**Hand-over after the visit to the spraying contractors' co-operative**

They treat small, steep and wet plots that a tractor can't enter. They want a folding crop-spraying quadcopter with a 16-litre tank (16 kg of liquid), which one operator drives from field to field in a pickup. We would build 300 a year. It is a middle-priced working machine: repairable, without frills.

What they need:

- **Mass:** no more than 30 kg with its battery and an empty tank, so that two people can lift it.
- **Transport:** folded, within 1,050 mm width (between the wheel arches), 1,000 mm length and 750 mm height. Folding must need no tools.
- **Battery:** their existing packs, 51.8 V and 22 Ah, 172 × 112 × 220 mm standing upright, 7.2 kg with lead and keyed plug. Each pack has a retaining pocket in both narrow sides.
- **Flight:** at least 8 minutes on a pack, using 80 % of its charge, taking off with a full tank. Work goes on in gusts up to 8 m/s.
- **Spraying:** at least 4 l/min in total, released below the rotors.
- **Turnaround:** pack and tank both come out by hand, without tools.
- **Ground:** they land on stubble and tracks. Apart from the landing gear, everything stays 120 mm clear of level ground. It must take a 2 g landing, fully loaded, on level ground.
- **Surroundings:** spray chemicals, dust, rain and a daily rinse with a hose.
- **Sensing:** terrain following, forward obstacle warning and a live picture.

Our own metal shop saws, turns, mills, cuts, bends, welds and anodises. Regular suppliers cover castings, forgings, extrusions, moulded, formed and printed plastics, rubber, composites, circuit boards, motors and catalogue parts.

---

## What 46 kg asks of four rotors

The brief's limits add up to 30 + 16 = 46 kg. My own target is 25.2 kg dry, so 41.2 kg at take-off: 404 N, or 101 N a rotor in hover. For gusts I want about twice that, and I size arms and mounts for 220 N a rotor.

| Rotor | Hover current at 46 kg | Time on 80 % of 22 Ah |
|---|---|---|
| 30 inch | about 147 A | 7.2 min, too short |
| 34 inch | about 130 A | 8.1 min |

These are for the rotors alone and scale from my estimate for 41.2 kg. An 864 mm rotor needs 847 W ideally, about 1,210 W at a 0.7 figure of merit. Four of them at 85 % motor efficiency draw 110 A, which gives 9.6 minutes. Pumps and electronics take about 3 A more: 9.3 minutes, or 7.9 at 46 kg with the tank kept full.

At an expected 3,200 rpm the shaft torque is 1,210 / 335 = 3.6 N·m, against 4 rated. At 46 kg it would be 4.0, and 4.15 at the rear rotors, over the rating, so weight must come off or the motor must grow. The 7.5 N·m peak gives about 210 N a rotor, twice the hover load. Four of them would draw 320 A, above the pack's 300, so each must be capped at 74 A, which leaves room for pumps and electronics and still gives about 200 N.

## Liquid in the middle, pack behind it

The tank hangs between two side beams, close to the rotors' centre, because its load changes in flight. Its deck rests on the beams. It holds roughly 8.5 l below them, 2.5 l between them and 5.5 l above.

A pack standing on the tank would reach 580 + 220 = 800 mm and break the height limit. It therefore stands behind, in a cradle of 174 × 113 mm. Pumps, radars and electronics in the nose balance it in part.

## Folding past its own nozzles

The nozzle tips hang 344 mm below the arms, in the downwash. With the arms 480 mm up, that leaves 136 mm of ground clearance.

An arm that folds downward can't hang straight: the rear arm's outer nozzle lies 476 + 97 − 33 = 540 mm from the hinge pin, and the arms stand only 480 mm above the ground. I turn the arms about upright pins instead: the front ones rearward by 113°, the rear ones forward by 118°. The front stubs are 167 mm long and the rear ones 72 mm, so the front arms lie outside. Folded motors stand 137 mm apart between centres, which leaves 33 mm between their 104 mm bells.

## A hinge that stays tight under lift

The rear arm is the worse case: 220 N × 0.476 m = 105 N·m at the stub's end. A latch beside the tube, with a 40 mm lever, would put 2.6 kN on one small catch, which rattles once it wears. A threaded sleeve over the whole joint spreads the load round a ring. Even at its flutes' root diameter it sees 105,000 / 6,700 = 16 MPa.

The sleeve runs on M48 × 2 and seats on a 54 mm pilot, where an O-ring drags on it and keeps spray out. The sleeve can only push on its seat, so the hinge pin has to hold the joint together: up to 105 N·m / 41 mm = 2.6 kN at one cheek. On the 15 mm² of the pin's threaded end that is about 170 MPa of shear, so the pin must be hardened. The sleeve's tightening adds to that pull; its share and the pin's fatigue are still to be worked out. Two disc springs press with 1,200 N: at a friction coefficient of 0.22 on two faces of 4.65 mm mean radius, that is 2.5 N·m to steady a loose arm.

Beyond the hinge's spigot, the 40/37 mm carbon tube carries 84 N·m at 50 MPa.

## A frame that is also the cable duct

Bolted plates would leave the leads in the spray. Welded 40 × 40 × 3 mm box holds them inside. At the front root, 220 N × 0.565 m = 124 N·m gives 26 MPa, well below the 100 MPa or so that 6061 keeps beside a weld. The welds' fatigue needs its own sum before release. A 4 mm plate in each mitre keeps the section square.

The main leads run from the keyed plug through the right beam to two copper bars in the nose. From there each arm has its own pair. A two-turn coil in each tube stores 39 mm of lead for the fold.

The pack's protection lets 300 A through, and at that current 6 mm² of copper goes from 60 to 200 °C in about 8 s. Each arm's plus lead therefore passes a 100 A fuse, in a block of four on the nose beam. The fuse carries the 80 A peak and is ordered to open within 5 s at 300 A, so it blows only on a short, when that rotor is lost anyway.

Pulling the main plug means reaching between running blades, so the remote control has a guarded stop switch. The receiver passes its signal to all four speed controllers on a wire of its own, which only crosses the flight controller's case. They should stop even when the flight controller hangs. They must be set to arm only once they have seen that wire switch to stop and back, which shows up a broken one on the ground. I still have to try the switch with a flight controller halted on purpose.

## Lift, heat and spray at the arm's end

The motor sits on its finned controller case, and two split clamps hold the case on the tube. Lift passes through the shaft's screw and washer into the lower 6001 bearing, and from there to a shoulder in the base. The bearing's press fit doesn't carry it.

Stator, magnet ring and controller are bought; base, bell and shaft are ours. The blades swing on bushed bolts and fold inboard.

Two 5 l/min pumps feed eight 0.57 l/min tips. Hoses run outside, through loops at the folds, so they can be replaced without opening an arm.

## Landing at 2 g

At 46 kg the legs take 226 N each on average, but a front one, nearer to the centre of mass, takes 262 N. The foot stands 71 mm outboard of the brace clamp, so its 22 × 1.5 mm tube bends with 19 N·m: 40 MPa. Cross braces stop the legs from spreading. They are in softer T4, so that their ends can be pressed flat.

## Three hundred a year, piece by piece

| Pieces | Material | Process and what it asks |
|---|---|---|
| Beams, stubs, leg sockets, legs, skids | 6061-T6 | Sawn, drilled, welded, anodised; ends square, mitred or coped |
| Cross braces | 6061-T4 tube | Ends pressed flat |
| Cradle uprights | 6063-T6 | Sawn angle and flat bar, lead-in milled |
| Floors, tray, brackets | 5052-H32 | Laser and brake; bend reliefs |
| Forks, tongues, sleeves, motor bases, bells | 6061-T6 | Turned, then milled; fits cut in one chucking |
| Clamps, controller cases, sockets, hubs | 6061-T6 | Milled from few sides |
| Hinge pins; shafts and bushes | 420; 303 stainless | Turned; pins hardened; pins and shafts ground, by a supplier still to be found |
| Covers | ASA | Vacuum formed; 3° draft, raised panels |
| Tank | HDPE | Rotationally moulded; hollow handle, rounded edges |
| Caps; hangers; lenses | PP; PA6-GF30; PC | Injection moulded; draft, caps' threads turned afterwards |
| Plug holder, bus cover | PA12 | Sintered; no tool |
| Bus bars; their block | Copper; phenolic laminate | Sawn; milled |
| Bay seals; cap seals | Sponge; FKM | Cut from sheet |

Turned cap threads avoid unscrewing cores. At 1,200 controller cases a year a casting tool may pay; I haven't costed it.

## Built from the frame outward

1. Weld and anodise the frame; add bar, cradle and floors.
2. Fit electronics, pumps and the landing gear with its radars.
3. Fit folds, tubes and clamps, then draw the harness to its plug and set the drive unit on it.
4. Hang nozzles and hoses, fit covers and tank, then blades and pack, and the latches last.

For service, a drive unit lifts off its plug. The pack leaves after one plug and one spring latch. The tank leaves after its cock is shut and its hose, level lead and two latches are pulled.

## Against the brief

| Target | Verdict |
|---|---|
| 16 l | To be tested by filling; about 16.5 l in all, but only about 16 l below the filler's lower lip |
| 30 kg dry | To be tested; 25.2 kg is the target, but the pieces as drawn come to roughly 27.7, without leads and hoses |
| Folded size | Met: about 935 × 840 × 646 mm, within 1,050 × 1,000 × 750 |
| Folding, pack and tank without tools | Met: sleeves, plugs, cock, hose and latches work by hand |
| Their pack | Size met: 2 mm and 1 mm total play as drawn; plug and pocket height must be measured on a pack |
| 8 min | To be tested; 9.3 estimated at the target mass, 7.9 at the 30 kg limit; the emptying tank has yet to be reckoned in |
| Gusts of 8 m/s | To be tested |
| 4 l/min | Not shown: the tips are rated at 4.56, but the pumps' flow at the tips' pressure has to be measured |
| 120 mm clearance | Met: 136 mm |
| 2 g landing | To be tested, as are stubble and tracks; only the legs are worked out, frame and tank seat must follow |
| Spray and rinsing | To be tested; bays and controllers are sealed, motors open |
| Terrain, obstacles, picture | Fitted: two radars and a camera; function to be tested |
| Middle price | Not costed |

Weak spots still open:

- The centre of mass lies an estimated 18 mm behind the rotors' centre when full and 37 mm when empty, so the rear rotors work about 3 to 6 % harder than average.
- A folded rear nozzle stops 4 mm from the side brace. Friction holds folded arms only to a 14° tilt; a strap for the road isn't in the model yet.
- Pressed in the air, the stop switch drops the craft; I have yet to ask the co-operative about that.

design.py (build123d, millimetres) builds the pieces and their assembly, and ends with product, the parts list, where each made piece names the folder of its shop programs. Its other words: bodies: what moves as one, the first standing still; joins: how the copies of a body hold; joints: a tree, each at 0 in the pose drawn; stops: copies that meet at the end of a range; cables: drawn only; order: each copy with the way it comes from, and how far; show: about six seconds of the product at work; carries: the load of its use; yearly: how many are made in a year; spec: the ratings, loads, sizes and flows of such a product; drives: what moves each axis; tools: tool points with their payload; balances: it walks, flies, swims or balances. Part 1 of 5:

FILE: design.py
"""Folding crop-spraying quadcopter, 16 litres. X is the craft's right, Y its nose, Z up; the skids stand on z = 0."""

import math
from collections import namedtuple
from functools import cache

from build123d import *


# ---- Frame: welded box section
ARM_Z = 480  # centre line of beams, stubs and arms
BOX, BOX_WALL, BOX_R = 40, 3, 4
KNEE, KNEE_T, KNEE_HOLE = (46, BOX, BOX_R), 4, 22  # a plate in each mitre keeps the section square under thrust
BEAM_X = 140
FRAME_LOW, FRAME_TOP = ARM_Z - BOX / 2, ARM_Z + BOX / 2
BEAM_IN, BEAM_OUT = BEAM_X - BOX / 2, BEAM_X + BOX / 2
Corner = namedtuple("Corner", "y sweep stub arm")  # root on the beam, angle off the cross axis, root to stub's end, stub's end to rotor
FRONT = Corner(263, 39, 167, 398)
REAR = Corner(-318, -33, 72, 476)
NOSE_BEAM_Y, TAIL_BEAM_Y = 180, -263
BAR_Y, BAR_T, BAR_SCREW_Z = -120, 8, 12  # middle bar, between tank and battery
BAR_WINDOW = (46, 20)
BAR_SLEEVE_D = 7  # keeps the bar's screws from crushing the beam
NOSE_WINDOW_Y, NOSE_WINDOW = 230, (34, 20, 9)  # cable ways in the beams' inner walls
TAIL_WINDOW_Y, TAIL_WINDOW, TAIL_LIP = -303, 16, 1
LINING = 1.5  # wall and lip of the grommets in the frame's cable ways
MAIN_HOLE_Y, MAIN_HOLE = -146, 25
AERIAL_AT, AERIAL_THREAD = 70, (6, 0.75)  # along the front stub
TAIL_FLOOR_Y, NOSE_FLOOR_Y = -256, 162
NOSE_FLOOR_SCREWS, TAIL_FLOOR_SCREWS = (188, 244), (-270, -298)  # along the beams
CROSS_SCREW_X = 60
HOSE_CLIP_X, HOSE_CLIP_Y = 143, (70, -60)

# ---- Bay floors and covers
FLOOR_T, FLOOR_R = 2, 2
FLOOR_Z = FRAME_LOW - FLOOR_T
COVER_Z, COVER_WALL, COVER_DRAFT, COVER_EDGE, COVER_CORNER, COVER_CREASE = 456, 2, 3, 6, 10, 20
RIVET_NUT_D, RIVET_NUT_HEAD, RIVET_NUT_L, RIVET_NUT_THREAD = 6, 7.4, 14, (4.5, 12.5)  # M4, countersunk, with a closed end that keeps water out and the screw off the leads
SEALING_WASHER = (8, 0.8)  # under each cover screw's head
COVER_SCREW_Z, COVER_GAP, FLOOR_GAP, FLOOR_RELIEF = 480, 2, 2, (2, 3)  # play round stubs and beams, and from a floor's edge to its cover; bend relief
GASKET_T, GASKET_W, GASKET_SQUEEZE = 5, 10, 2
RIM_SEAL_W, RIM_SQUEEZE, BEAM_SQUEEZE = 10, 1.5, 1  # sponge along each floor's edge and up each beam, which the cover's drafted wall wedges in
STUB_SEAL_T, STUB_SEAL_AT, SEAL_HOOK, COLLAR_SQUEEZE = 8, {FRONT: 50, REAR: 26.5}, 2, 1.3  # sponge collar in each stub's notch; its place along the stub
SILL_Z = FRAME_TOP + GASKET_T - GASKET_SQUEEZE  # the covers' lower edge over the beams
TAIL_END, TAIL_SIDE, TAIL_BACK = -405, 179, -249
TAIL_PLAN = [(122, TAIL_END), (TAIL_SIDE, -319), (TAIL_SIDE, -236), (128, -236), (100, TAIL_BACK)]
TAIL_TOP = {  # y: (x, z) from the middle outward; a scoop on each side runs out toward the tail
    -230: [(0, 567), (50, 565), (92, 561), (111, 549), (128, 533), (155, 527), (190, 523)],
    -290: [(0, 564), (52, 562), (98, 556), (119, 547), (138, 534), (162, 527), (190, 521)],
    -350: [(0, 552), (55, 550), (105, 542), (127, 536), (148, 529), (169, 522), (190, 514)],
    -412: [(0, 532), (55, 529), (105, 521), (127, 516), (148, 511), (169, 505), (190, 498)]}
TAIL_PANEL = (104, 497, 511, 3)  # arched panel: half width, height at its sides and in its middle, step; raised instead of sunk, to leave the forming tool
TAIL_SCREW_X, TAIL_SIDE_SCREW_Y, LAMP_HOLE = 53, -276, 9
NOSE_END, NOSE_SIDE, NOSE_BACK = 357, 165, 169
NOSE_PLAN = [(112, NOSE_BACK), (NOSE_SIDE, 120), (NOSE_SIDE, 192), (217, 257), (166, 320), (90, NOSE_END)]
NOSE_TOP = {  # y: (x, z) of the crown
    115: [(0, 571), (110, 562), (230, 532)],
    240: [(0, 565), (110, 556), (230, 526)],
    365: [(0, 537), (110, 528), (230, 498)]}
NOSE_FACETS = [((88, 355, 531), (120, 170, 560), (214, 260, 512)), ((120, 170, 560), (163, 136, 533), (165, 196, 539))]
NOSE_PANEL = (68, 494, 501, 2)  # raised likewise
NOSE_SCREW_X, NOSE_SIDE_SCREW_Y, NOSE_SKIRT_Y = 46, 172, 161

# ---- Tank
TANK_WALL, TANK_EDGE, TANK_COVE, TANK_Y = 3, 10, 3, 12  # TANK_Y: plane of handle, filler and outlet
TANK_LOW, TANK_TOP = 232, 580
TANK_SUMP = [(TANK_LOW, 101, -72, 102, 18), (FRAME_TOP + 20, 110, -100, 124, 18)]  # z, half width, rear, front, corner
TANK_COLLAR = [(FRAME_LOW - 4, BEAM_IN - 2, -114, 158, 20), (FRAME_TOP + 28, BEAM_IN - 2, -114, 158, 20)]  # locates it between the beams
TANK_DECK = [(FRAME_TOP, 158, -118, 166, 50), (536, 158, -118, 166, 50), (TANK_TOP, 112, -80, 152, 30)]
TANK_LUG, TANK_LUG_EDGE = (50, 32), 6  # length and height of the lug under each beam's latch
HANDLE = [(-106, 560), (104, 560), (70, 630), (-56, 646), (-106, 599)]
HANDLE_W, HANDLE_EDGE, HANDLE_EYE, HANDLE_EYE_AT = 48, 8, (84, 24), (8, 599)
FILLER_AT, FILLER_TILT, FILLER_D, FILLER_H, FILLER_BORE = (-139, TANK_Y, 599), 43, 100, 72, 80
OUTLET_D, OUTLET_H, OUTLET_BORE = 60, 26, 42
NECK_PITCH, NECK_DEPTH, NECK_FLANK, NECK_CREST, NECK_PLAY = 5, 3, 15, 1.8, 0.6  # trapezoidal thread of both necks; its play a side takes up the moulding's 1 %
NECK_SHIFT = 0.4  # half the thread's play along its axis
NECK_FIRST, FILLER_TURNS, OUTLET_TURNS, CAP_RELIEF = 8, 2, 1.5, (1, 7.5)  # measured from the cap's seal face
TANK_FEET, FOOT_W, FOOT_H, WELL_NUT_D = [(x, y) for x in (-74, 74) for y in (-42, 72)], 30, 65, 12  # the soles lie 4.5 below the outlet's cock
CAP_WALL, CAP_DRAFT, CAP_RIB, SEAL_T, SEAL_W, SEAL_SQUEEZE = 3, 0.55, (2, 2), 3, 4, 0.5  # seals of solid FKM, 50 Shore A, narrow enough for a hand to squeeze
FILLER_CAP_H, FILLER_RIBS, VENT_AT, VENT_D = 20, 16, (-28, -16), 8
FILLER_GRIP, FILLER_GROOVE = (88, 7), (1, 0.5)  # diamond field on the cap: diameter and pitch; its grooves' width and depth
OUTLET_CAP_H, OUTLET_RIBS, OUTLET_FLOOR = 16, 12, 4
OUTLET_GATE = (16, 0)  # on the cap's outer face, clear of the seats of elbow and level switch
ELBOW_Y, ELBOW_THREAD, LEVEL_Y, LEVEL_THREAD = 9, (13.16, 1.337), -13, (8, 1)  # G1/4 and M8 x 1
ELBOW_H, ELBOW_REACH, ELBOW_BORE, COCK_AT, COCK_D, COCK_LEVER = 17.5, 44, 8.4, 17, 14, 16  # the cock shuts the tank before its hose is pulled

# ---- Blades: 34 x 11 inches
PIVOT_R, ROOT_D, ROOT_T, BUSH_D, BLADE_SWING = 33, 26, 9, 10, (-126, 138)  # an anticlockwise blade swings from the hub to the strap
BLADE = [  # from the pivot: distance, leading edge, trailing edge, thickness, pitch angle, rise
    (22, 12, -13, 8, 3, 0), (45, 19, -25, 8, 13, 0), (75, 26, -39, 7, 18, 1), (115, 28, -44, 6, 17, 2), (190, 25, -39, 5, 11, 3),
    (280, 20, -29, 4, 8, 5), (360, 14, -20, 3, 6, 7), (399, 8, -15, 2, 6, 8)]

# ---- Nozzle hanger, from the rotor axis on the arm's centre line
HANGER_TOP, HANGER_LOW, HANGER_W, HANGER_WALL, HANGER_DRAFT, HANGER_EDGE = -41, -254, 19, 3, 1, 4
HANGER_EYES, HANGER_EYE_H, HANGER_EYE_CORE = (97, -185), 26, 10.4
HANGER_NECK_Z, HANGER_NECK_R, HANGER_CROTCH = -194, 32, (0, -214)
HANGER_COVE = HANGER_WALL / 2  # inside corners; the stem stops on the one in its socket
STEM_D, STEM_PLAY, STEM_LOW, YOKE_D, YOKE_TOP, YOKE_BOLT_Z = 16, 0.15, -182, 22, -156, -168
HANGER_KNEES, HANGER_KNEE_R = {1: (68, -210), -1: (-128, -210)}, 140  # where each branch bows down to its eye
HANGER_BELLIES = {1: (50, -227), -1: (-95, -229)}
SOCKET_W, SOCKET_PLATE, SOCKET_LOW, SOCKET_SCREW_Z = 24, (66, 24), -66, -55
SOCKET_R, SPLITTER_Z = 4, -128
SOCKET_SLIT = (2, 24)  # width and depth; the stem's screw draws the two jaws shut on the stem
SOCKET_SLOT = 1  # the plate's screws stand on both jaws of a motor clamp, and move inward as it is pinched

# ---- Arm fold, from the stub's end: x along the arm, y toward the side that it folds to
FOLD, REAR_FOLD, SLEEVE_TRAVEL = 113, 118, 170  # the forks' stops: with both arms home, 13 mm is left between their blades and 4 mm between nozzle and side brace
PLUG, PLUG_L, PLUG_R, FORK_BORE = BOX - 2 * BOX_WALL - 0.3, 38, 4, 21
FORK_SCREWS = [(x, y) for x in (-7, -33) for y in (-12, 12)]
PILOT_D, PILOT_L, PILOT_PLAY = 54, 11, 0.08  # the sleeve seats on it
O_RING, O_RING_X, O_RING_GROOVE = (51, 2), 5.5, 2.65  # on the pilot: it drags on the sleeve, so that this can't shake loose, and keeps spray out of the arm
CHEEK_BACK, CHEEK_SIDE, CHEEK_OUT, CHEEK_IN, CHEEK_D = 17.5, 21, 18, 12, 49.5  # the cheeks fill the sleeve's bore
HEEL_X, HEEL_PLAY, HEEL_R = 21.5, 0.3, 2  # joins the cheeks on the pin's side; the folded arm stops with its collar's flat face on a seat in it, clear of the lock thread
PIN_X, PIN_Y, PIN_D, PIN_PLAY, PIN_WASHER = 33, 12, 6, 0.04, (12.5, 0.5)
DISC, DISC_CONE, DISC_SEAT = (6.2, 12.5, 0.7), 0.3, (12.7, 1.5)  # two nested DIN 2093 A discs, pressed 0.2: 1200 N and 2.5 N m of friction hold a folded arm at a tilt of 14 degrees
END_PLAY = 0.1  # of a blade between its washers
COLLAR_X, LOCK_D, LOCK_PITCH, LOCK_L = 46, 48, 2, 12  # M48 x 2
CHEEK_PLAY = 0.3  # the cheeks end short of the collar and of the sleeve's thread, so the arm swings straight and the sleeve seats on the pilot
TONGUE_X, TONGUE_W, TONGUE_R, TONGUE_WAY, TONGUE_WAY_Y = 25, 39, 1.5, 17, -3
GUARD_WALL, GUARD_L, SLACK = 1.5, 10, (125, 90, 10, 2)  # bushes round the leads in fork and tongue; the leads' coil in the tube: start, pitch, radius, turns
TUBE_D, TUBE_BORE, TUBE_X = 40, 37, COLLAR_X + LOCK_L
SPIGOT_D, SPIGOT_BORE, SPIGOT_FLOOR, SPIGOT_END = 36.9, 28, 52, 96
BAND_D, BAND_BORE, BAND_L, BAND_SCREWS = 45, 40.1, 29, (68, 81)
SLEEVE_D, SLEEVE_X, SLEEVE_END, SLEEVE_NOSE, SLEEVE_BORE = 60, 1, 62, (53, 12), 50
FLUTES, FLUTE_D, FLUTE_DEPTH, FLUTE_X = 12, 12, 1.8, 12
RING_X, RING_W = SLEEVE_END + SLEEVE_TRAVEL, 8  # the hose ring, which also stops the sleeve

# ---- Motor pod, from the rotor axis on the arm's centre line: x outward
TUBE_END, TUBE_HOLE, LID_HOLE = 48, 18, 20
CLAMP_X, CLAMP_L, CLAMP_D, CLAMP_BORE, CLAMP_TOP, CLAMP_PAD = 24, 18, 46, 40.1, 24, 42
CLAMP_LOW, CLAMP_LUG, CLAMP_SLIT, CLAMP_PINCH = -36, 24, 2, (-3.5, -29)
CLAMP_LID_Y, CLAMP_SOCKET = 17, (5, 7)
LID_T, CASE_GASKET_T, CASE_GASKET_GAP, CASE_SHIM_D = 3, 1.5, 1, 8  # the case is screwed down on shims, which set the gasket's squeeze
ARM_PLUG, ARM_PLUG_LOW, ARM_PLUG_NOSE = 15, 17, (12, 6, 1.5)  # stands in the lid's grommet and lines the tube's hole; its nose's diameter, length and flat
CASE_X, CASE_W, CASE_H, CASE_R, CASE_ROOF, CASE_WALL = (-88, 44), 64, 19, 6, 4, 6.5
CASE_Z = CLAMP_TOP + LID_T + CASE_GASKET_GAP
CASE_SCREWS = [(x, y) for x in (-82, 38) for y in (-26, 26)]
CASE_FINS, CASE_FIN_X, CASE_GROOVE = (4, 8, 12, 16), (-66, 22), (2, 4)  # side grooves: heights, ends, width and depth
HUMP_X, HUMP_W, HUMP_H, HUMP_R, HUMP_GROOVES, HUMP_GROOVE = (-86, -56), 48, 10, 2, 7, (3, 6)
DRIVER_X, DRIVER_W, DRIVER_SCREWS = (-72, 30), 48, [(-44, -19), (-44, 19), (26, 0)]
PHASE_AT, PHASE_HOLE = (-40, 0), 12
LENS_SKIRT, LENS_L, LENS_WALL, LENS_RIBS, LENS_SCREW_X, LED_T = 13, 21, 2.2, 12, 41, 1.6

# ---- Motor 9620, from the top of its controller case
MOTOR_Z, MOTOR_D = CASE_Z + CASE_H, 104
BASE_T, BASE_STEP, TOWER_D, TOWER_H, BASE_SCREW, BASE_VENTS = 4, (60, 8), 40, 30, 17.5, (40, 16, 8)
BEARING, BEARING_RING, BEARING_Z, BEARING_LAND = (12, 28, 8), 17.1, (7, 22), 24  # 6001-2RS C3
STATOR_D, STATOR_H, SLOTS, MAGNETS, MAGNET_T, FLUX_BORE, FLUX_Z = 96, 20, 36, 42, 2, 101, 6
BELL_Z, BELL_TOP, BELL_WEB, BELL_RIM, BELL_BOSS, BELL_SEAT = 30, 43, 3, 96, 42, 16.5
BELL_LOW, BELL_SHOULDER, BELL_SPIGOT = 28.5, 34, 101.06  # the magnet ring is pressed on the spigot, which centres it, with retaining compound, which carries the torque
BELL_SLOTS, BELL_SLOT_Z, BELL_SLOT_H, BELL_SLOT_R, BELL_SLOT_D = 14, 35.5, 4, 55, 20
SHAFT_D, BELL_BORE, BEARING_SEAT = 13.01, 12.98, 27.98  # press fits
JOURNAL_D = 11.995  # h5: the inner rings slide on and the shaft's screw clamps them, so the bell lifts off for service
SHAFT_HEAD, SHAFT_SHORT, SPACER_D, SHAFT_WASHER = (15, 6), 0.3, 16, (15, 1)
HUB_L, HUB_W, HUB_D, HUB_T, HUB_SCREW, HUB_SINK, BUSH_SEAT = 94, 28, 44, 11, 11, (7.5, 4.2), 2
STRAP_L, STRAP_W, STRAP_T, STRAP_CHAMFER, STRAP_HOLE, BLADE_WASHER = 88, 22, 5, 2, 6.2, (22, 0.5)
BUSH_L = BUSH_SEAT + ROOT_T + 2 * BLADE_WASHER[1] + END_PLAY

# ---- Landing gear
SPLAY, LEG_Y, LEG_D, GEAR_WALL = 20, (140, -235), 22, 1.5
LEG_SOCKET_D, LEG_SOCKET_WALL, LEG_SOCKET_L, LEG_BOLT = 28, 2.9, 45, 28
SKID_D, SKID_Z, SKID_Y, SHOE_D, SHOE_L = 20, 12, (-352, 266), 24, 55
BRACE_D, SIDE_BRACE_Z, CROSS_BRACE_Z, BRACE_FLAT, BRACE_END = 18, 178, 198, 26, 9
COLLET_D, COLLET_BORE, COLLET_W, COLLET_EAR, COLLET_GAP, COLLET_BOLT = 29, 22.1, 16, 4, 3.7, 27  # brace clamp: it grips the leg before its ears meet the brace
RADAR_PLATE, RADAR_PLATE_T, RADAR_LEAN, RADAR_FLANGE = (92, -40, 114), 3, 105, 76  # width, rear and front of the brace; the forward radar looks 15 degrees up, and so level in flight
SADDLE_X, SADDLE_W, SADDLE_SCREW, SADDLE_FOOT, SADDLE_GAP = 40, 12, 18, 7, 0.5
RADAR, RADAR_SCREW = (70, 70, 16), (22, 25)

# ---- Battery, cradle and main plug
BATTERY, TRAY_Z, TRAY_T, TRAY_DROP = (172, 112, 220), 335, 3, 14
UPRIGHT_W, UPRIGHT_T, UPRIGHT_X, UPRIGHT_LOW = 20, 3, 90, 315
UPRIGHT_LEAD, LEAD_ANGLE, BATTERY_LEAD = 2, 30, 3  # lead-ins on the uprights' tops and round the pack's foot
BAY_REAR, BAY_FRONT = TAIL_BEAM_Y + BOX / 2, BAR_Y - BAR_T / 2
BAY_Y, BAY_L = (BAY_REAR + BAY_FRONT) / 2, BAY_FRONT - BAY_REAR
UPRIGHT_TOP_X, UPRIGHT_TOP_Z, UPRIGHT_FOOT_X, UPRIGHT_FOOT_Z = 79, (470, 490), (74.5, 82), 322
TRAY_SLOTS, TRAY_SLOT, TRAY_HOLE = (-62, -32, 32, 62), (78, 14), 24
PLUG_Y, PLUG_Z, PLUG_BODY, HOLDER_H, HOLDER_WALL, HOLDER_SCREW = -178, 492, (18, 34, 28), 32, 3, (26, 10)
PLUG_X = BEAM_OUT + HOLDER_WALL + PLUG_BODY[0] / 2
PLUG_NOSE, PLUG_KEY, PLUG_PIN, PLUG_PITCH, BOOT_H = (13, 29, 14), 4, 8, 16, 16  # the pack's contacts are sunk in a nose that fits one way only
CONDUIT_D, CONDUIT_R, CONDUIT_Z, CONDUIT_LEAN = 22, 38, 578, 50

# ---- Spring latches under the beams, one for the battery and two for the tank
LATCH_DROP, LATCH_PIN, LATCH_STROKE, LATCH_BARREL, LATCH_BACK, LATCH_KNOB = 19, 6, 11, 14, -4, (16, 13)
LATCH_PLATE, LATCH_SCREW = (18, 40, 3), 14
TANK_REACH, BATTERY_REACH = 19, 51  # from the beam's centre line to the barrel's nose
LEDGE_Z, BATTERY_POCKET = FRAME_LOW - LATCH_DROP - LATCH_PIN / 2 - 0.5, (7, 14, 9)  # the faces that the pins stand over

# ---- Pumps and camera, under the nose
BRACKET_W, BRACKET_Y, BRACKET_DROP = 248, 198, 150
PUMP_X, PUMP_Z, PUMP_OFF, PUMP_SCREW = 92, 322, 30, (24, (52, 100))  # 18 mm of bare hose on each side of the meter, for a finger at the fittings
PUMP_CAN, PUMP_HEAD, PUMP_PORT_Z, PUMP_PORT = (52, 64), (56, 52, 52), 92, 40
METER_Z, METER_SCREWS = 300, (18, 48)
CAMERA_Y, CAMERA_SCREWS = 318, (-14, 14)

# ---- Electrics in the bays
BLOCK_Y, BLOCK, BLOCK_SCREW_X = 234, (110, 40, 20), 28
BUS, BUS_Y, BUS_SINK, BUS_SCREW_X, TERMINALS = (102, 12, 5), 10, 3, 46, (-35, -21, -7, 7, 21, 35)
BUS_CHANNEL, BUS_RELIEF = 12.4, (6, 5)
BUS_TOP = FRAME_LOW + BLOCK[2] - BUS_SINK + BUS[2]
LUG_T, LUG_REACH, LUG_H, SPRING_WASHER = 1, 14, 14, (9, 0.6)
BUS_COVER, BUS_COVER_WALL, BUS_COVER_RIB = (110, 36, 12), 1.6, 3
FUSE_AT, FUSE, FUSE_SCREW = (-34, 270), (44, 12, 16), 15
FUSE_BLOCK_Y, FUSE_BLOCK, FUSE_BLOCK_SCREW, FUSE_BLOCK_FOOT, FUSE_LEADS = 188, (86, 16, 46), 50, 3, (9, 35)  # the arms' fuses, on the nose beam; heights at which their leads go in and out
BOARD_AT, BOARD, BOARD_SCREW, STANDOFF_H, STANDOFF_FLATS = (-56, 308), (92, 60, 1.6), (42, 26), 8, 5.5
BOARD_PLUGS = {"supply": (27, -22), "right pump": (11, -22), "left pump": (-28, -22), "right signal": (-2, -23), "left signal": (-14, -23), "terrain radar": (-28, 24),
               "forward radar": (-13, 24), "camera": (0, 24), "flow meter": (12, 24), "level switch": (24, 24), "receiver": (34, 24), "controller": (39, 0)}
CONTROLLER_AT, CONTROLLER, CONTROLLER_SCREW = (35, 308), (46, 62, 18), (17, 25)
RECEIVER_AT, RECEIVER, RECEIVER_SCREW = (86, 304), (32, 44, 13), 14
GNSS_AT, GNSS_SCREW, LAMP_AT, LAMP_SCREW = (0, -330), 12, (0, -389), 10
GROMMET_AT, GROMMET_HOLE = (88, 264), 20
FLOOR_LEADS = [(4.5 * math.cos(k * math.tau / 5), 4.5 * math.sin(k * math.tau / 5), d) for k, d in enumerate((4, 2, 3, 3, 3))]  # x, y and size of the leads in a grommet
MAIN_LEADS = [(x, 0, 8) for x in (-4.5, 4.5)]

STANDING, HANGING = (Align.CENTER, Align.CENTER, Align.MIN), (Align.CENTER, Align.CENTER, Align.MAX)
LEAD_IN = 0.5
PITCH = {3: 0.5, 4: 0.7, 5: 0.8, 6: 1}
CLEAR = {3: 3.4, 4: 4.5, 5: 5.5, 6: 6.6}
SINK = {3: 6.72, 4: 8.96}  # ISO 10642
UP, DOWN, PX, NX, PY, NY = (0, 0, 1), (0, 0, -1), (1, 0, 0), (-1, 0, 0), (0, 1, 0), (0, -1, 0)
SIDES = (1, -1)


# ================================================================ Shared features

def sin(degrees):
    return math.sin(math.radians(degrees))


def cos(degrees):
    return math.cos(math.radians(degrees))


def tan(degrees):
    return math.tan(math.radians(degrees))


Drilling = namedtuple("Drilling", "at along d depth pitch blind sink", defaults=(0, False, 0))


def clearance(at, along, m, depth, sunk=False):
    return Drilling(at, along, CLEAR[m], depth, sink=SINK[m] if sunk else 0)


def tapped(at, along, m, depth, blind=False, pitch=0):
    return Drilling(at, along, m, depth, pitch or PITCH[m], blind)


def drill(holes):
    """Cuts the holes from the part being built. A blind thread has two pitches of core hole and the drill's point under it."""
    cutters = []
    for h in holes:
        r, core = h.d / 2, (h.d - h.pitch) / 2
        mouth = [(h.sink / 2, 0.5), (h.sink / 2, 0), (r, r - h.sink / 2)] if h.sink else [(r, 0.5)]
        floor = h.depth + 2 * h.pitch
        end = [(r, -h.depth), (core, -h.depth), (core, -floor), (0, -floor - 0.6 * core)] if h.blind else [(r, -h.depth - 0.5), (0, -h.depth - 0.5)]
        section = Face(Wire.make_polygon([(x, 0, z) for x, z in [(0, 0.5), *mouth, *end]]))
        cutters.append(head(h) * Solid.revolve(section, 360, Axis.Z))
    if cutters:
        add(cutters, mode=Mode.SUBTRACT)


def head(hole):
    """Where a screw sits in a hole."""
    return Plane(hole.at, z_dir=-Vector(hole.along)).location


def rod(start, end, d, mode=Mode.ADD):
    way = Vector(end) - Vector(start)
    add(Solid.make_cylinder(d / 2, way.length, Plane(start, z_dir=way)), mode=mode)


def turned(profile, axis=Axis.Z, mode=Mode.ADD):
    """Revolves a closed (radius, place along the axis) profile."""
    points = [(r, 0, z) if axis == Axis.Z else (z, 0, r) for r, z in profile]
    add(Solid.revolve(Face(Wire.make_polygon(points)), 360, axis), mode=mode)


def eased_bore(d, length):
    """The profile of a bore round the origin, with a lead-in at each end."""
    half = [(d / 2, length / 2 - LEAD_IN), (d / 2 + LEAD_IN, length / 2), (0, length / 2)]
    return half + [(r, -z) for r, z in reversed(half)]


def ring(bore, d, height, z=0):
    with BuildPart() as part:
        turned([(bore / 2, z), (d / 2, z), (d / 2, z + height), (bore / 2, z + height)])
    return part.part


def slab(size, r, z=0, at=(0, 0), mode=Mode.ADD):
    """A block with round upright edges, standing on z."""
    with BuildSketch(Plane((*at, z))) as plan:
        RectangleRounded(size[0], size[1], r)
    extrude(plan.sketch, amount=size[2], mode=mode)


Flange = namedtuple("Flange", "a b angle length")  # on the edge a to b of a plate whose outline runs anticlockwise; a positive angle folds up


def flange_plane(f, t, r):
    """A flange's outer face: origin in the middle of its root, y away from the bend, z outward."""
    a, b, way = Vector(*f.a), Vector(*f.b), math.copysign(1, f.angle)
    along = (b - a).normalized()
    out = along.cross(Vector(UP))
    normal = out * sin(abs(f.angle)) + Vector(DOWN) * way * cos(f.angle)
    return Plane((a + b) / 2 + Vector(0, 0, t + r if way > 0 else -r) + normal * (r + t), x_dir=along * way, z_dir=normal)


def sheet_part(outline, flanges, t, r, holes=()):
    """A flat outline lying on z = 0, its flanges and its drilled holes."""
    with BuildPart() as part:
        extrude(outline, amount=t, dir=UP)
        for f in flanges:
            a, b, way = Vector(*f.a), Vector(*f.b), math.copysign(1, f.angle)
            root = Face(Wire.make_polygon([a, b, b + Vector(0, 0, t), a + Vector(0, 0, t)]))
            revolve(root, Axis(a + Vector(0, 0, t + r if way > 0 else -r), (a - b) * way), abs(f.angle))
            with Locations(flange_plane(f, t, r)):
                Box((b - a).length, f.length, t, align=(Align.CENTER, Align.MIN, Align.MAX))
        drill(holes)
    return part.part


# ================================================================ Skin: covers, tank, blades, hangers

def both_sides(half):
    """A closed outline from its right half."""
    return half + [(-x, y) for x, y in reversed(half)]


def wall_plane(origin, outward, inset=0):
    """A cover's drafted wall through origin on its rim: z out of the wall, y up it."""
    out = Vector(*outward, 0)
    normal = out * math.cos(math.radians(COVER_DRAFT)) + Vector(0, 0, math.sin(math.radians(COVER_DRAFT)))
    return Plane(Vector(*origin, COVER_Z) - normal * inset, x_dir=Vector(0, 0, 1).cross(out), z_dir=normal)


def cover_body(plan, top, facets, panel, end, inset):
    """The room that a cover closes, less inset: drafted walls, a lofted crown, flat facets and an arched panel on the end wall."""
    with BuildPart() as crown:
        for y, half in top.items():
            with BuildSketch(Plane.XZ.offset(-y)):
                with BuildLine():
                    ridge = Spline([(-x, z) for x, z in half[:0:-1]] + half)
                with BuildLine() as rim:
                    points = [ridge @ (k / 28) + (ridge % (k / 28)).rotate(Axis.Z, -90) * inset for k in range(29)]
                    Spline(points)
                    Polyline(points[-1], (points[-1].X, FRAME_LOW - 20), (points[0].X, FRAME_LOW - 20), points[0])
                make_face(rim.edges())
        loft()
        for corners in facets:
            for side in (1, -1):
                a, b, c = (Vector(side * x, y, z) for x, y, z in corners)
                normal = (b - a).cross(c - a).normalized() * side
                split(bisect_by=Plane(a - normal * inset, z_dir=normal), keep=Keep.BOTTOM)
        if facets:
            upper = [f for f in crown.faces() if f.normal_at().Z > 0.3]
            fillet([e for e in crown.edges() if sum(e in f.edges() for f in upper) == 2], COVER_CREASE - inset)
    with BuildPart() as body:
        with BuildSketch(Plane.XY.offset(COVER_Z)) as rim:
            Polygon(*both_sides(plan), align=None)
            if inset:
                offset(amount=-inset, kind=Kind.INTERSECTION)
        extrude(amount=125, taper=COVER_DRAFT)
        fillet([e for e in body.edges() if e.bounding_box().size.Z > 100], COVER_CORNER - inset)
        add(crown.part, mode=Mode.INTERSECT)
        fillet([e for e in body.edges() if e.bounding_box().min.Z > FRAME_TOP], COVER_EDGE - inset)
        half, side_z, mid_z, step = panel
        for out in (-1, step):
            with BuildSketch(wall_plane((0, end), (0, math.copysign(1, end)), inset - out)):
                with BuildLine():
                    w, h, m = (size + step - out - 0.4 * inset for size in (half, side_z - COVER_Z, mid_z - COVER_Z))
                    Polyline((-w, h), (-w, -5), (w, -5), (w, h))
                    ThreePointArc((w, h), (0, m), (-w, h))
                make_face()
        loft(ruled=True)
        split(bisect_by=Plane.XY.offset(COVER_Z))
    return body.part


@cache
def tail_body(inset):
    return cover_body(TAIL_PLAN, TAIL_TOP, [], TAIL_PANEL, TAIL_END, inset)


@cache
def nose_body(inset):
    return cover_body(NOSE_PLAN, NOSE_TOP, NOSE_FACETS, NOSE_PANEL, NOSE_END, inset)


def filler_plane():
    """The filler's mouth; z out of the tank."""
    tilt = math.radians(FILLER_TILT)
    return Plane(FILLER_AT, x_dir=(math.cos(tilt), 0, math.sin(tilt)), z_dir=(-math.sin(tilt), 0, math.cos(tilt)))


def neck_thread(radius, crest, top, turns):
    """Half turns of a right-hand trapezoidal ridge, downward from top."""
    height = NECK_DEPTH + 0.5
    root = crest / 2 + height * tan(NECK_FLANK)
    section = Face(Wire.make_polygon([(radius - height, 0, -root), (radius, 0, -crest / 2), (radius, 0, crest / 2), (radius - height, 0, root)]))
    half = Solid.sweep(section, Edge.make_helix(NECK_PITCH, NECK_PITCH / 2, radius), is_frenet=True)
    return [Pos(0, 0, top - k * NECK_PITCH / 2) * Rot(0, 0, -180 * k) * half for k in range(1, round(2 * turns) + 1)]


FILLER_CAP = filler_plane().offset(SEAL_T - SEAL_SQUEEZE).location
OUTLET = Pos(0, TANK_Y, TANK_LOW - OUTLET_H) * Rot(180, 0, 0)
OUTLET_CAP = OUTLET * Pos(0, 0, SEAL_T - SEAL_SQUEEZE)


@cache
def tank_body(inset):
    """The tank's outside, less inset: a deck that rests on the beams, a sump between them, lugs for the latches, a handle, a filler neck and an outlet."""
    def faceted(rows):
        with BuildPart() as block:
            for z, half, rear, front, corner in rows:
                with BuildSketch(Plane.XY.offset(z)):
                    Polygon(*both_sides([(half - corner, rear), (half, rear + corner), (half, front - corner), (half - corner, front)]), align=None)
            loft(ruled=True)
            offset(amount=-TANK_EDGE)
            offset(amount=TANK_EDGE - inset, kind=Kind.ARC)
        return block.part
    with BuildPart() as handle:
        with BuildSketch(Plane.XZ.offset(-TANK_Y)):
            Polygon(*HANDLE, align=None)
            offset(amount=-inset, kind=Kind.INTERSECTION)
            fillet([v for v in vertices() if v.Y > HANDLE_EYE_AT[1] + 20], 2 * TANK_EDGE - inset)
            with Locations(HANDLE_EYE_AT):
                SlotOverall(HANDLE_EYE[0] + 2 * inset, HANDLE_EYE[1] + 2 * inset, mode=Mode.SUBTRACT)
        extrude(amount=HANDLE_W / 2 - inset, both=True)
        fillet([e for f in handle.faces().filter_by(Plane.XZ) for e in f.edges() if e.bounding_box().max.Z > TANK_TOP], HANDLE_EDGE - inset)
    with BuildPart() as lugs:
        with Locations((0, TANK_Y, LEDGE_Z - TANK_LUG[1] / 2)):
            Box(*(side - 2 * inset for side in (2 * TANK_COLLAR[0][1], *TANK_LUG)))
        fillet(lugs.edges(), TANK_LUG_EDGE - inset)
    neck = filler_plane().offset(-inset - FILLER_H).location * Solid.make_cylinder(FILLER_D / 2 - NECK_DEPTH - inset, FILLER_H)
    outlet = Pos(0, TANK_Y, TANK_LOW - OUTLET_H + inset) * Solid.make_cylinder(OUTLET_D / 2 - NECK_DEPTH - inset, 2 * OUTLET_H)
    with BuildPart() as tank:
        add(faceted(TANK_DECK))
        for shape in (faceted(TANK_COLLAR), faceted(TANK_SUMP), lugs.part, outlet, handle.part, neck):
            add(shape)
            fillet(tank.edges(Select.NEW), TANK_COVE + inset)
        if not inset:
            for cap, d, turns in ((FILLER_CAP, FILLER_D, FILLER_TURNS), (OUTLET_CAP, OUTLET_D, OUTLET_TURNS)):
                add([cap * ridge for ridge in neck_thread(d / 2 - NECK_PLAY, NECK_CREST, -NECK_FIRST, turns)])
    return tank.part


def cover_screws(name):
    """Where the screws go through a cover: two in its arched panel, one in each side."""
    rise = (COVER_SCREW_Z - COVER_Z) / cos(COVER_DRAFT)
    if name == "tail":
        walls = [wall_plane((s * TAIL_SCREW_X, TAIL_END), (0, -1), -TAIL_PANEL[3]) for s in SIDES] + [wall_plane((s * TAIL_SIDE, TAIL_SIDE_SCREW_Y), (s, 0)) for s in SIDES]
    else:
        walls = [wall_plane((s * NOSE_SCREW_X, NOSE_END), (0, 1), -NOSE_PANEL[3]) for s in SIDES] + [wall_plane((s * NOSE_SIDE, NOSE_SIDE_SCREW_Y), (s, 0)) for s in SIDES]
    return [clearance(w.origin + w.y_dir * rise, -w.z_dir, 4, COVER_WALL) for w in walls]


def lamp_hole():
    screw = cover_screws("tail")[0]
    return Drilling((0, screw.at.Y, screw.at.Z), screw.along, LAMP_HOLE, COVER_WALL)


def cover_notches(corner, sill):
    """What is trimmed from a cover's rim, up to the sill: a notch for each stub, and the wall that stands over the beams. Each is middle, length, width, angle."""
    notches = [((s * (BEAM_X + 45 * cos(corner.sweep)), corner.y + 45 * sin(corner.sweep)), 50, BOX + 2 * COVER_GAP, s * corner.sweep) for s in SIDES]
    return notches + sill


TAIL_NOTCHES = cover_notches(REAR, [((0, -245), 2 * (BEAM_OUT + COVER_GAP), 40, 0)])
NOSE_NOTCHES = cover_notches(FRONT, [((0, NOSE_SKIRT_Y - 25), 2 * NOSE_SIDE + 10, 50, 0), ((0, NOSE_SKIRT_Y + 5), 2 * BEAM_X, 30, 0)])


def cover(body, notches, holes):
    with BuildPart() as part:
        add(body(0))
        add(body(COVER_WALL), mode=Mode.SUBTRACT)
        for middle, length, width, angle in notches:
            with Locations(Location((*middle, SILL_Z), angle)):
                Box(length, width, 60, align=HANGING, mode=Mode.SUBTRACT)
        drill(holes)
    return part.part


@cache
def make_tail_cover():
    return cover(tail_body, TAIL_NOTCHES, cover_screws("tail") + [lamp_hole()])


@cache
def make_nose_cover():
    return cover(nose_body, NOSE_NOTCHES, cover_screws("nose"))


def sill_gasket(half):
    """Foam strip under a cover's wall."""
    with BuildPart() as part:
        with BuildSketch():
            path = [(-x, y) for x, y in reversed(half)] + half
            for a, b in zip(path, path[1:]):
                with Locations(Location((Vector(a) + Vector(b)) / 2, math.degrees(math.atan2(b[1] - a[1], b[0] - a[0])))):
                    SlotCenterToCenter(math.dist(a, b), GASKET_W)
        extrude(amount=GASKET_T)
    return part.part


@cache
def make_tail_gasket():
    return sill_gasket([(102, TAIL_BACK - 4), (130, -240), (BEAM_OUT - 2, -240)])


@cache
def make_nose_gasket():
    return sill_gasket([(113, NOSE_BACK + 4), (146, 143), (BEAM_OUT - 3.5, 143), (BEAM_OUT - 3.5, NOSE_SKIRT_Y)])


def inside_plan(plan, inset):
    """A cover's rim, moved inward, with its outer corners rounded."""
    with BuildSketch() as sharp:
        Polygon(*both_sides(plan), align=None)
        offset(amount=-inset, kind=Kind.INTERSECTION)
    with BuildSketch() as outline:
        add(sharp.sketch)
        if inset < COVER_CORNER:
            offset(amount=inset - COVER_CORNER, kind=Kind.INTERSECTION)
            offset(amount=COVER_CORNER - inset, kind=Kind.ARC)
    return outline.sketch


def block(x0, x1, y0, y1, mode=Mode.ADD):
    """A rectangle between these sides, in the sketch being built."""
    add(Face(Wire.make_polygon([(x, y) for x, y in zip((min(x0, x1), max(x0, x1), max(x0, x1), min(x0, x1)), (min(y0, y1), min(y0, y1), max(y0, y1), max(y0, y1)))])), mode=mode)


RIM_INSET = COVER_WALL + (FRAME_LOW + GASKET_T / 2 - COVER_Z) * tan(COVER_DRAFT) - RIM_SQUEEZE
STUB_SEAL_W = BOX + 2 * (COVER_GAP + COLLAR_SQUEEZE)


def floor_seal(plan, corner, panel, end, flange, beside):
    """Sponge on the right half of a bay's floor: from its end flange to the stub, or, beside, between stub, beam and wall. Turned over, it fits the left half."""
    way = math.copysign(1, end)
    with BuildSketch() as outline:
        add(inside_plan(plan, RIM_INSET))
        if beside:
            block(0, BEAM_OUT, -500, 500, Mode.SUBTRACT)
            if corner is FRONT:
                block(0, 500, 0, NOSE_SKIRT_Y + GASKET_T, Mode.SUBTRACT)
            else:
                block(flange_line(TAIL_SIDE) + FLOOR_R, 500, *TAIL_TAB, Mode.SUBTRACT)
                block(0, BEAM_OUT + COVER_GAP + BEAM_SQUEEZE, TAIL_SEAL_Y, 0, Mode.SUBTRACT)
        else:
            block(0, panel[0] + RIM_SQUEEZE, end - way * RIM_SEAL_W, end + way * (panel[3] - RIM_INSET))
            add(inside_plan(plan, RIM_INSET + RIM_SEAL_W), mode=Mode.SUBTRACT)
            block(0, flange, -500, 500, Mode.SUBTRACT)
        block(-500, 0, -500, 500, Mode.SUBTRACT)
        with Locations(Location((BEAM_X, corner.y), corner.sweep)):
            Rectangle(200, BOX, align=(Align.MIN, Align.CENTER), mode=Mode.SUBTRACT)
            with Locations((STUB_SEAL_AT[corner], 0)):
                Rectangle(200, STUB_SEAL_W, align=(Align.MIN, Align.CENTER), mode=Mode.SUBTRACT)
    faces = [f for f in outline.faces() if f.area > 100]
    with BuildPart() as part:
        extrude(max(faces, key=lambda f: f.area if beside else way * f.center().Y), amount=GASKET_T, dir=UP)
    return part.part


NOSE_FLANGE, TAIL_FLANGE, TAIL_TAB = NOSE_PANEL[0] - 10, TAIL_PANEL[0] - 14, (TAIL_SIDE_SCREW_Y - 14, TAIL_SIDE_SCREW_Y + 14)  # the floors' flanges lie tight on the covers' walls
TAIL_SEAL_Y = TAIL_PLAN[2][1] - GASKET_T


@cache
def make_nose_rim_seal():
    return floor_seal(NOSE_PLAN, FRONT, NOSE_PANEL, NOSE_END, NOSE_FLANGE, False)


@cache
def make_nose_side_seal():
    return floor_seal(NOSE_PLAN, FRONT, NOSE_PANEL, NOSE_END, NOSE_FLANGE, True)


@cache
def make_tail_rim_seal():
    return floor_seal(TAIL_PLAN, REAR, TAIL_PANEL, TAIL_END, TAIL_FLANGE, False)


@cache
def make_tail_side_seal():
    return floor_seal(TAIL_PLAN, REAR, TAIL_PANEL, TAIL_END, TAIL_FLANGE, True)


def box_seal(corners, t):
    """Sponge that hugs the box section and hooks round its corners; drawn across the section, with y up."""
    with BuildPart() as part:
        with BuildSketch():
            Polygon(*corners, align=None)
            RectangleRounded(BOX, BOX, BOX_R, mode=Mode.SUBTRACT)
            with Locations((0, -BOX / 2)):
                Rectangle(BOX - 2 * SEAL_HOOK, BOX, mode=Mode.SUBTRACT)
        extrude(amount=t)
    return part.part


@cache
def make_stub_seal():
    return box_seal(both_sides([(STUB_SEAL_W / 2, -BOX / 2), (STUB_SEAL_W / 2, SILL_Z - ARM_Z + COLLAR_SQUEEZE)]), STUB_SEAL_T)


def beam_seal(low, high):
    """Between a beam's outer wall and a cover; low and high are its widths there."""
    half = BOX / 2
    return box_seal([(half - SEAL_HOOK, -half), (half + low, -half), (half + high, half), (half - SEAL_HOOK, half)], GASKET_T)


@cache
def make_nose_beam_seal():
    gap = [NOSE_SIDE - COVER_WALL - BEAM_OUT - (z - COVER_Z) * tan(COVER_DRAFT) for z in (FRAME_LOW, FRAME_TOP)]
    return beam_seal(gap[0] + BEAM_SQUEEZE, gap[1] + BEAM_SQUEEZE / 2)


@cache
def make_tail_beam_seal():
    return beam_seal(COVER_GAP + BEAM_SQUEEZE, COVER_GAP + BEAM_SQUEEZE)


def tank_holes():
    return [Drilling((x, y, TANK_LOW), UP, WELL_NUT_D, TANK_WALL) for x, y in TANK_FEET] + [Drilling((0, TANK_Y, TANK_LOW - OUTLET_H), UP, OUTLET_BORE, TANK_WALL)]


@cache
def make_tank():
    with BuildPart() as part:
        add(tank_body(0))
        add(tank_body(TANK_WALL), mode=Mode.SUBTRACT)
        drill(tank_holes() + [Drilling(FILLER_AT, -filler_plane().z_dir, FILLER_BORE, TANK_WALL)])
    return part.part


def cap_mouth(d, depth):
    """The lead-in to a cap's thread."""
    return [(d / 2 - NECK_DEPTH + NECK_PLAY + depth * tan(CAP_DRAFT), NECK_DEPTH - depth), (d / 2 + NECK_PLAY, -depth)]


def cap_relief(d):
    """The groove behind a cap's thread. Its lower wall slopes at 45 degrees, so that the thread ends blunt."""
    r, (top, low) = d / 2 + 0.1, CAP_RELIEF
    return [(r - NECK_DEPTH, -top), (r, -top), (r, -low), (r - NECK_DEPTH, -low - NECK_DEPTH)]


def filler_grooves():
    """The diamond field on the filler cap, with a land for the gate and one for the vent."""
    field, pitch = FILLER_GRIP
    with BuildSketch(Plane.XY.offset(CAP_WALL)) as grooves:
        for angle in (45, -45):
            with Locations(Rot(0, 0, angle)):
                with GridLocations(0, pitch, 1, field // pitch):
                    Rectangle(field, FILLER_GROOVE[0])
        Circle(field / 2 - 1, mode=Mode.INTERSECT)
        with Locations((0, 0), VENT_AT):
            Circle(pitch + 0.5, mode=Mode.SUBTRACT)
    return grooves.sketch


def cap_blank(d, depth, floor, ribs):
    """A ribbed cap as it is moulded, with its seal face on z = 0 and its skirt hanging below."""
    r, bore = d / 2 + CAP_WALL, d / 2 - NECK_DEPTH + NECK_PLAY
    with BuildPart() as part:
        turned([(0, 0), (bore, 0), *cap_mouth(d, depth), (r + 0.2, -depth), (r - 0.2, floor - 1.5), (r - 1.7, floor), (0, floor)])
        with BuildSketch(Plane.XY.offset(-depth)):
            with PolarLocations(r + CAP_RIB[1] / 2 - 0.5, ribs):
                Rectangle(CAP_RIB[1] + 1, CAP_RIB[0] + 0.4)
        extrude(amount=depth + floor - 2, taper=0.7)
        if d == FILLER_D:
            extrude(filler_grooves(), amount=-FILLER_GROOVE[1], mode=Mode.SUBTRACT)
    return part.part


def screw_cap(d, depth, floor, ribs, holes):
    """The seal draws the cap's thread up against the neck's."""
    with BuildPart() as part:
        add(cap_blank(d, depth, floor, ribs))
        turned(cap_relief(d), mode=Mode.SUBTRACT)
        add(neck_thread(d / 2, NECK_CREST + NECK_PLAY, NECK_PITCH + NECK_SHIFT - NECK_FIRST, 4)[1:], mode=Mode.SUBTRACT)
        drill(holes)
    return part.part


def filler_cap_holes():
    return [Drilling((*VENT_AT, CAP_WALL), DOWN, VENT_D, CAP_WALL)]


@cache
def make_filler_cap():
    return screw_cap(FILLER_D, FILLER_CAP_H, CAP_WALL, FILLER_RIBS, filler_cap_holes())


def outlet_cap_holes():
    return [Drilling((0, -ELBOW_Y, OUTLET_FLOOR), DOWN, 13.5, OUTLET_FLOOR), Drilling((0, -LEVEL_Y, OUTLET_FLOOR), DOWN, LEVEL_THREAD[0] + 0.2, OUTLET_FLOOR)]


@cache
def make_outlet_cap():
    return screw_cap(OUTLET_D, OUTLET_CAP_H, OUTLET_FLOOR, OUTLET_RIBS, outlet_cap_holes())


def seal_sizes(neck):
    """Bore and outside of the flat ring on a neck's end."""
    return neck - 2 * (NECK_DEPTH + SEAL_W), neck - 2 * NECK_DEPTH


@cache
def make_filler_seal():
    return ring(*seal_sizes(FILLER_D), SEAL_T)


@cache
def make_outlet_seal():
    return ring(*seal_sizes(OUTLET_D), SEAL_T)


@cache
def make_ccw_blade():
    with BuildPart() as part:
        sections = []
        for x, lead, trail, thick, angle, rise in BLADE:
            chord = lead - trail
            top = [(lead - chord * f, thick * h) for f, h in ((1, 0.05), (0.75, 0.42), (0.4, 0.62), (0.12, 0.45), (0, 0))]
            low = [(lead - chord * f, -thick * h) for f, h in ((0.12, 0.32), (0.4, 0.36), (0.75, 0.2), (1, 0.05))]
            points = [(x, y * cos(angle) - z * sin(angle), rise + y * sin(angle) + z * cos(angle)) for y, z in top + low]
            sections.append(Wire([Edge.make_spline([Vector(p) for p in points], parameters=list(range(9))), Edge.make_line(points[-1], points[0])]))
        add(Solid.make_loft(sections))
        with BuildSketch():
            Circle(ROOT_D / 2)
            Polygon((0, -ROOT_D / 2), (26, -10), (26, 10), (0, ROOT_D / 2), align=None)
        extrude(amount=ROOT_T / 2, both=True)
        Cylinder(BUSH_D / 2 + 0.05, ROOT_T, mode=Mode.SUBTRACT)
    return part.part


@cache
def make_cw_blade():
    with BuildPart() as part:
        add(mirror(make_ccw_blade(), Plane.XZ, mode=Mode.PRIVATE))
    return part.part


def hanger_half(z):
    """Half the hanger's thickness at a height."""
    return HANGER_W / 2 - 0.5 - (z - HANGER_LOW) * tan(HANGER_DRAFT)


def hanger_belly():
    """The lower edge of the branches, from the inner eye to the outer one."""
    outer, inner = HANGER_EYES
    return [(inner + HANGER_W / 2, HANGER_LOW + 6), HANGER_BELLIES[-1], (-35, -217), HANGER_CROTCH, (24, -217), HANGER_BELLIES[1], (outer - HANGER_W / 2, HANGER_LOW + 6)]


@cache
def hanger_body(inset):
    """Neck and branches, less inset, carried on below their lower edge."""
    low, high = HANGER_LOW - 10, YOKE_TOP + 10
    with BuildPart() as part:
        with BuildSketch(Plane.XZ.offset(-HANGER_W)) as side_view:
            sides = [[(s * hanger_half(high), high), (s * hanger_half(HANGER_NECK_Z), HANGER_NECK_Z), HANGER_KNEES[s], (eye + 10 * s, HANGER_LOW + HANGER_EYE_H - 8), (eye + 10 * s, low)] for s, eye in zip(SIDES, HANGER_EYES)]
            Polygon(*sides[1], *sides[0][::-1], align=None)
            fillet([v for v in side_view.vertices() if abs(v.Y - HANGER_NECK_Z) < 0.1], HANGER_NECK_R)
            fillet([v for v in side_view.vertices() if any(math.dist((v.X, v.Y), knee) < 0.1 for knee in HANGER_KNEES.values())], HANGER_KNEE_R)
            if inset:
                offset(amount=-inset, kind=Kind.INTERSECTION)
        extrude(amount=2 * HANGER_W)
        with BuildSketch(Plane.YZ.offset(HANGER_EYES[1])):
            Polygon(*both_sides([(hanger_half(z) - inset, z) for z in (HANGER_LOW, YOKE_TOP)]), align=None)
        extrude(amount=HANGER_EYES[0] - HANGER_EYES[1], mode=Mode.INTERSECT)
        fillet([e for e in part.edges() if e.bounding_box().min.Y > 0 and HANGER_LOW + 1 < e.bounding_box().min.Z < YOKE_TOP - 1], max(HANGER_EDGE - inset, HANGER_COVE))
        split(bisect_by=Plane.XZ, keep=Keep.BOTTOM)
        mirror(about=Plane.XZ)
    return part.part


def below_hanger(reach=30):
    """All that lies under the branches' lower edge: the mould parts there."""
    belly = hanger_belly()
    (x0, z0), (x1, z1) = belly[0], belly[-1]
    with BuildPart() as part:
        with BuildSketch(Plane.XZ.offset(-reach)):
            with BuildLine():
                Spline(belly)
                Polyline((x1, z1), (x1 + 2, HANGER_LOW), (x1 + 2, HANGER_LOW - reach), (x0 - 2, HANGER_LOW - reach), (x0 - 2, HANGER_LOW), (x0, z0))
            make_face()
        extrude(amount=2 * reach)
    return part.part


def drafted(d, low, high, x=0, way=1):
    """A round boss or core, d at its upper end; it widens downward, or with way = -1 narrows."""
    return Pos(x, 0, low) * Solid.make_cone(d / 2 + way * (high - low) * tan(HANGER_DRAFT), d / 2, high - low)


@cache
def hanger_hollow():
    """What is cored out from below: the branches, the neck up to the stem's seat, and the eyes."""
    ceiling, eye_top = STEM_LOW - HANGER_COVE - HANGER_WALL, HANGER_LOW + HANGER_EYE_H
    with BuildPart() as part:
        add([hanger_body(HANGER_WALL), drafted(YOKE_D - 2 * HANGER_WALL + 1, HANGER_LOW, ceiling)])
        split(bisect_by=Plane.XY.offset(ceiling), keep=Keep.BOTTOM)
        fillet(part.faces().sort_by(Axis.Z)[-1].edges(), HANGER_COVE)
        add([drafted(HANGER_EYE_CORE + 2 * HANGER_WALL, HANGER_LOW, eye_top + 10, x, -1) for x in HANGER_EYES], mode=Mode.SUBTRACT)
        add([drafted(HANGER_EYE_CORE - 0.6, HANGER_LOW, eye_top, x) for x in HANGER_EYES])
    return part.part

@cache
def hanger_moulding():
    with BuildPart() as part:
        add([hanger_body(0), drafted(YOKE_D, HANGER_LOW, YOKE_TOP)])
        add(below_hanger(), mode=Mode.SUBTRACT)
        add([drafted(HANGER_W - 1, HANGER_LOW, HANGER_LOW + HANGER_EYE_H, x) for x in HANGER_EYES])
        add(hanger_hollow(), mode=Mode.SUBTRACT)
        with Locations((0, 0, STEM_LOW - HANGER_COVE)):
            Cone((STEM_D + STEM_PLAY) / 2, (STEM_D + STEM_PLAY) / 2 + 0.3, YOKE_TOP - STEM_LOW + HANGER_COVE, align=STANDING, mode=Mode.SUBTRACT)
        fillet(part.edges(Select.LAST).filter_by_position(Axis.Z, STEM_LOW - HANGER_WALL, STEM_LOW), HANGER_COVE)
    return part.part


YOKE_SEAT = YOKE_D / 2 + (YOKE_TOP - YOKE_BOLT_Z + 4) * tan(HANGER_DRAFT)


def hanger_holes():
    return [clearance((0, YOKE_SEAT, YOKE_BOLT_Z), NY, 4, 2 * YOKE_SEAT), *(tapped((x, 0, HANGER_LOW), UP, 12, HANGER_EYE_H, pitch=1.25) for x in HANGER_EYES)]


def stem_holes():
    return [clearance((0, STEM_D / 2, z), NY, 4, STEM_D) for z in (SOCKET_SCREW_Z, YOKE_BOLT_Z)] + [Drilling((0, STEM_D / 2, SPLITTER_Z), NY, 2.3, GEAR_WALL)]


@cache
def make_hanger_stem():
    with BuildPart() as part:
        add(ring(STEM_D - 2 * GEAR_WALL, STEM_D, HANGER_TOP - STEM_LOW, STEM_LOW))
        drill(stem_holes())
    return part.part


@cache
def make_hanger():
    with BuildPart() as part:
        add(hanger_moulding())
        drill(hanger_holes())
    return part.part


# ================================================================ Frame

def mitre(corner):
    return (90 - abs(corner.sweep)) / 2


def knee(corner):
    """What a knee plate takes off a member's length."""
    return KNEE_T / 2 / cos(mitre(corner))


def knee_outline():
    with BuildSketch() as outline:
        RectangleRounded(*KNEE)
        Circle(KNEE_HOLE / 2, mode=Mode.SUBTRACT)
    return outline.sketch


@cache
def make_knee_plate():
    with BuildPart() as part:
        extrude(knee_outline(), amount=KNEE_T)
    return part.part


def rivet_seat(at, along, wall):
    return Drilling(at, along, RIVET_NUT_D, wall, sink=RIVET_NUT_HEAD)


def box_section(start, end, start_mitre=0, end_mitre=0):
    """A length of the frame's box section along X."""
    with BuildPart() as part:
        with BuildSketch(Plane.YZ.offset(start - BOX)):
            RectangleRounded(BOX, BOX, BOX_R)
            RectangleRounded(BOX - 2 * BOX_WALL, BOX - 2 * BOX_WALL, BOX_R - BOX_WALL, mode=Mode.SUBTRACT)
        extrude(amount=end - start + 2 * BOX)
        split(bisect_by=Plane((start, 0, 0), z_dir=(1, -tan(start_mitre), 0)))
        split(bisect_by=Plane((end, 0, 0), z_dir=(-1, tan(end_mitre), 0)))
    return part.part


def beam_place(side):
    return Location((side * BEAM_X, 0, ARM_Z), 90)


def beam_holes(side):
    half, out, cover_screw = BOX / 2, -side, cover_screws("nose")[2]
    holes = [Drilling((BAR_Y, out * half, z), (0, -out, 0), BAR_SLEEVE_D + 0.2, BOX_WALL) for z in (-BAR_SCREW_Z, BAR_SCREW_Z)]
    holes += [clearance((BAR_Y, out * (BOX_WALL - half), z), (0, -out, 0), 4, BOX_WALL) for z in (-BAR_SCREW_Z, BAR_SCREW_Z)]
    holes += [tapped((y, 0, -half), UP, 3, BOX_WALL) for y in NOSE_FLOOR_SCREWS + TAIL_FLOOR_SCREWS]
    holes += [tapped((y, out * (HOSE_CLIP_X - BEAM_X), -half), UP, 3, BOX_WALL) for y in HOSE_CLIP_Y]
    holes += [tapped((y + s * LATCH_SCREW, 0, -half), UP, 4, BOX_WALL) for y in (TANK_Y, BAY_Y)[:1 + (side < 0)] for s in SIDES]
    at = cover_screw.at + cover_screw.along * ((cover_screw.at.X - BEAM_OUT) / cos(COVER_DRAFT))
    holes += [rivet_seat((at.Y, out * half, at.Z - ARM_Z), (0, -out * cos(COVER_DRAFT), -sin(COVER_DRAFT)), BOX_WALL)]
    if side < 0:
        holes += [Drilling((TAIL_WINDOW_Y, -out * half, 0), (0, out, 0), TAIL_WINDOW, BOX_WALL)]
    else:
        holes += [tapped((PLUG_Y + a * HOLDER_SCREW[0], -half, b * HOLDER_SCREW[1] - 4), PY, 3, BOX_WALL) for a in SIDES for b in SIDES]
        holes += [Drilling((MAIN_HOLE_Y, 0, -half), UP, MAIN_HOLE, BOX_WALL)]
    return holes


def side_beam(side):
    with BuildPart() as part:
        add(box_section(REAR.y + knee(REAR), FRONT.y - knee(FRONT), -side * mitre(REAR), side * mitre(FRONT)))
        with BuildSketch(Plane.XZ.offset(-side * BOX / 2)):
            with Locations((NOSE_WINDOW_Y, 0)):
                RectangleRounded(*NOSE_WINDOW)
        extrude(amount=BOX_WALL + 1, both=True, mode=Mode.SUBTRACT)
        drill(beam_holes(side))
    return part.part


@cache
def make_right_beam():
    return side_beam(1)


@cache
def make_left_beam():
    return side_beam(-1)


def stub_holes(corner):
    holes = [clearance((corner.stub + x, y, s * BOX / 2), (0, 0, -s), 4, BOX_WALL) for x, y in FORK_SCREWS for s in SIDES]
    return holes + [tapped((AERIAL_AT, 0, -BOX / 2), UP, AERIAL_THREAD[0], BOX_WALL, pitch=AERIAL_THREAD[1])] * (corner is FRONT)


def front_stub(side):
    with BuildPart() as part:
        add(box_section(knee(FRONT), FRONT.stub, -side * mitre(FRONT)))
        drill(stub_holes(FRONT))
    return part.part


@cache
def make_right_front_stub():
    return front_stub(1)


@cache
def make_left_front_stub():
    return front_stub(-1)


@cache
def make_rear_stub():
    with BuildPart() as part:
        add(box_section(knee(REAR), REAR.stub, mitre(REAR)))
        drill(stub_holes(REAR))
    return part.part


def upright_seats():
    """Where the cradle's uprights are screwed to a cross member: x, and z from the centre line."""
    return [(s * UPRIGHT_TOP_X, z - ARM_Z) for s in SIDES for z in UPRIGHT_TOP_Z] + [(0, UPRIGHT_TOP_Z[0] - ARM_Z)]


def cross_beam_holes(tail):
    holes = [tapped((s * CROSS_SCREW_X, TAIL_FLOOR_SCREWS[0] - TAIL_BEAM_Y if tail else 0, -BOX / 2), UP, 3, BOX_WALL) for s in SIDES]
    holes += [tapped((s * FUSE_BLOCK_SCREW, FUSE_BLOCK_Y - NOSE_BEAM_Y, BOX / 2), DOWN, 3, BOX_WALL) for s in SIDES if not tail]
    return holes + [tapped((x, BOX / 2, z), NY, 3, BOX_WALL) for x, z in upright_seats() if tail]


def cross_beam(tail):
    with BuildPart() as part:
        add(box_section(-BEAM_IN, BEAM_IN))
        drill(cross_beam_holes(tail))
    return part.part


@cache
def make_nose_beam():
    return cross_beam(False)


@cache
def make_tail_beam():
    return cross_beam(True)


def middle_bar_holes():
    return ([tapped((x, -BAR_T / 2, z), PY, 3, BAR_T) for x, z in upright_seats()],
            [tapped((s * BEAM_IN, 0, z), (-s, 0, 0), 4, 12, True) for s in SIDES for z in (-BAR_SCREW_Z, BAR_SCREW_Z)])


BAR_WINDOWS = [(s * 39, 0) for s in SIDES]
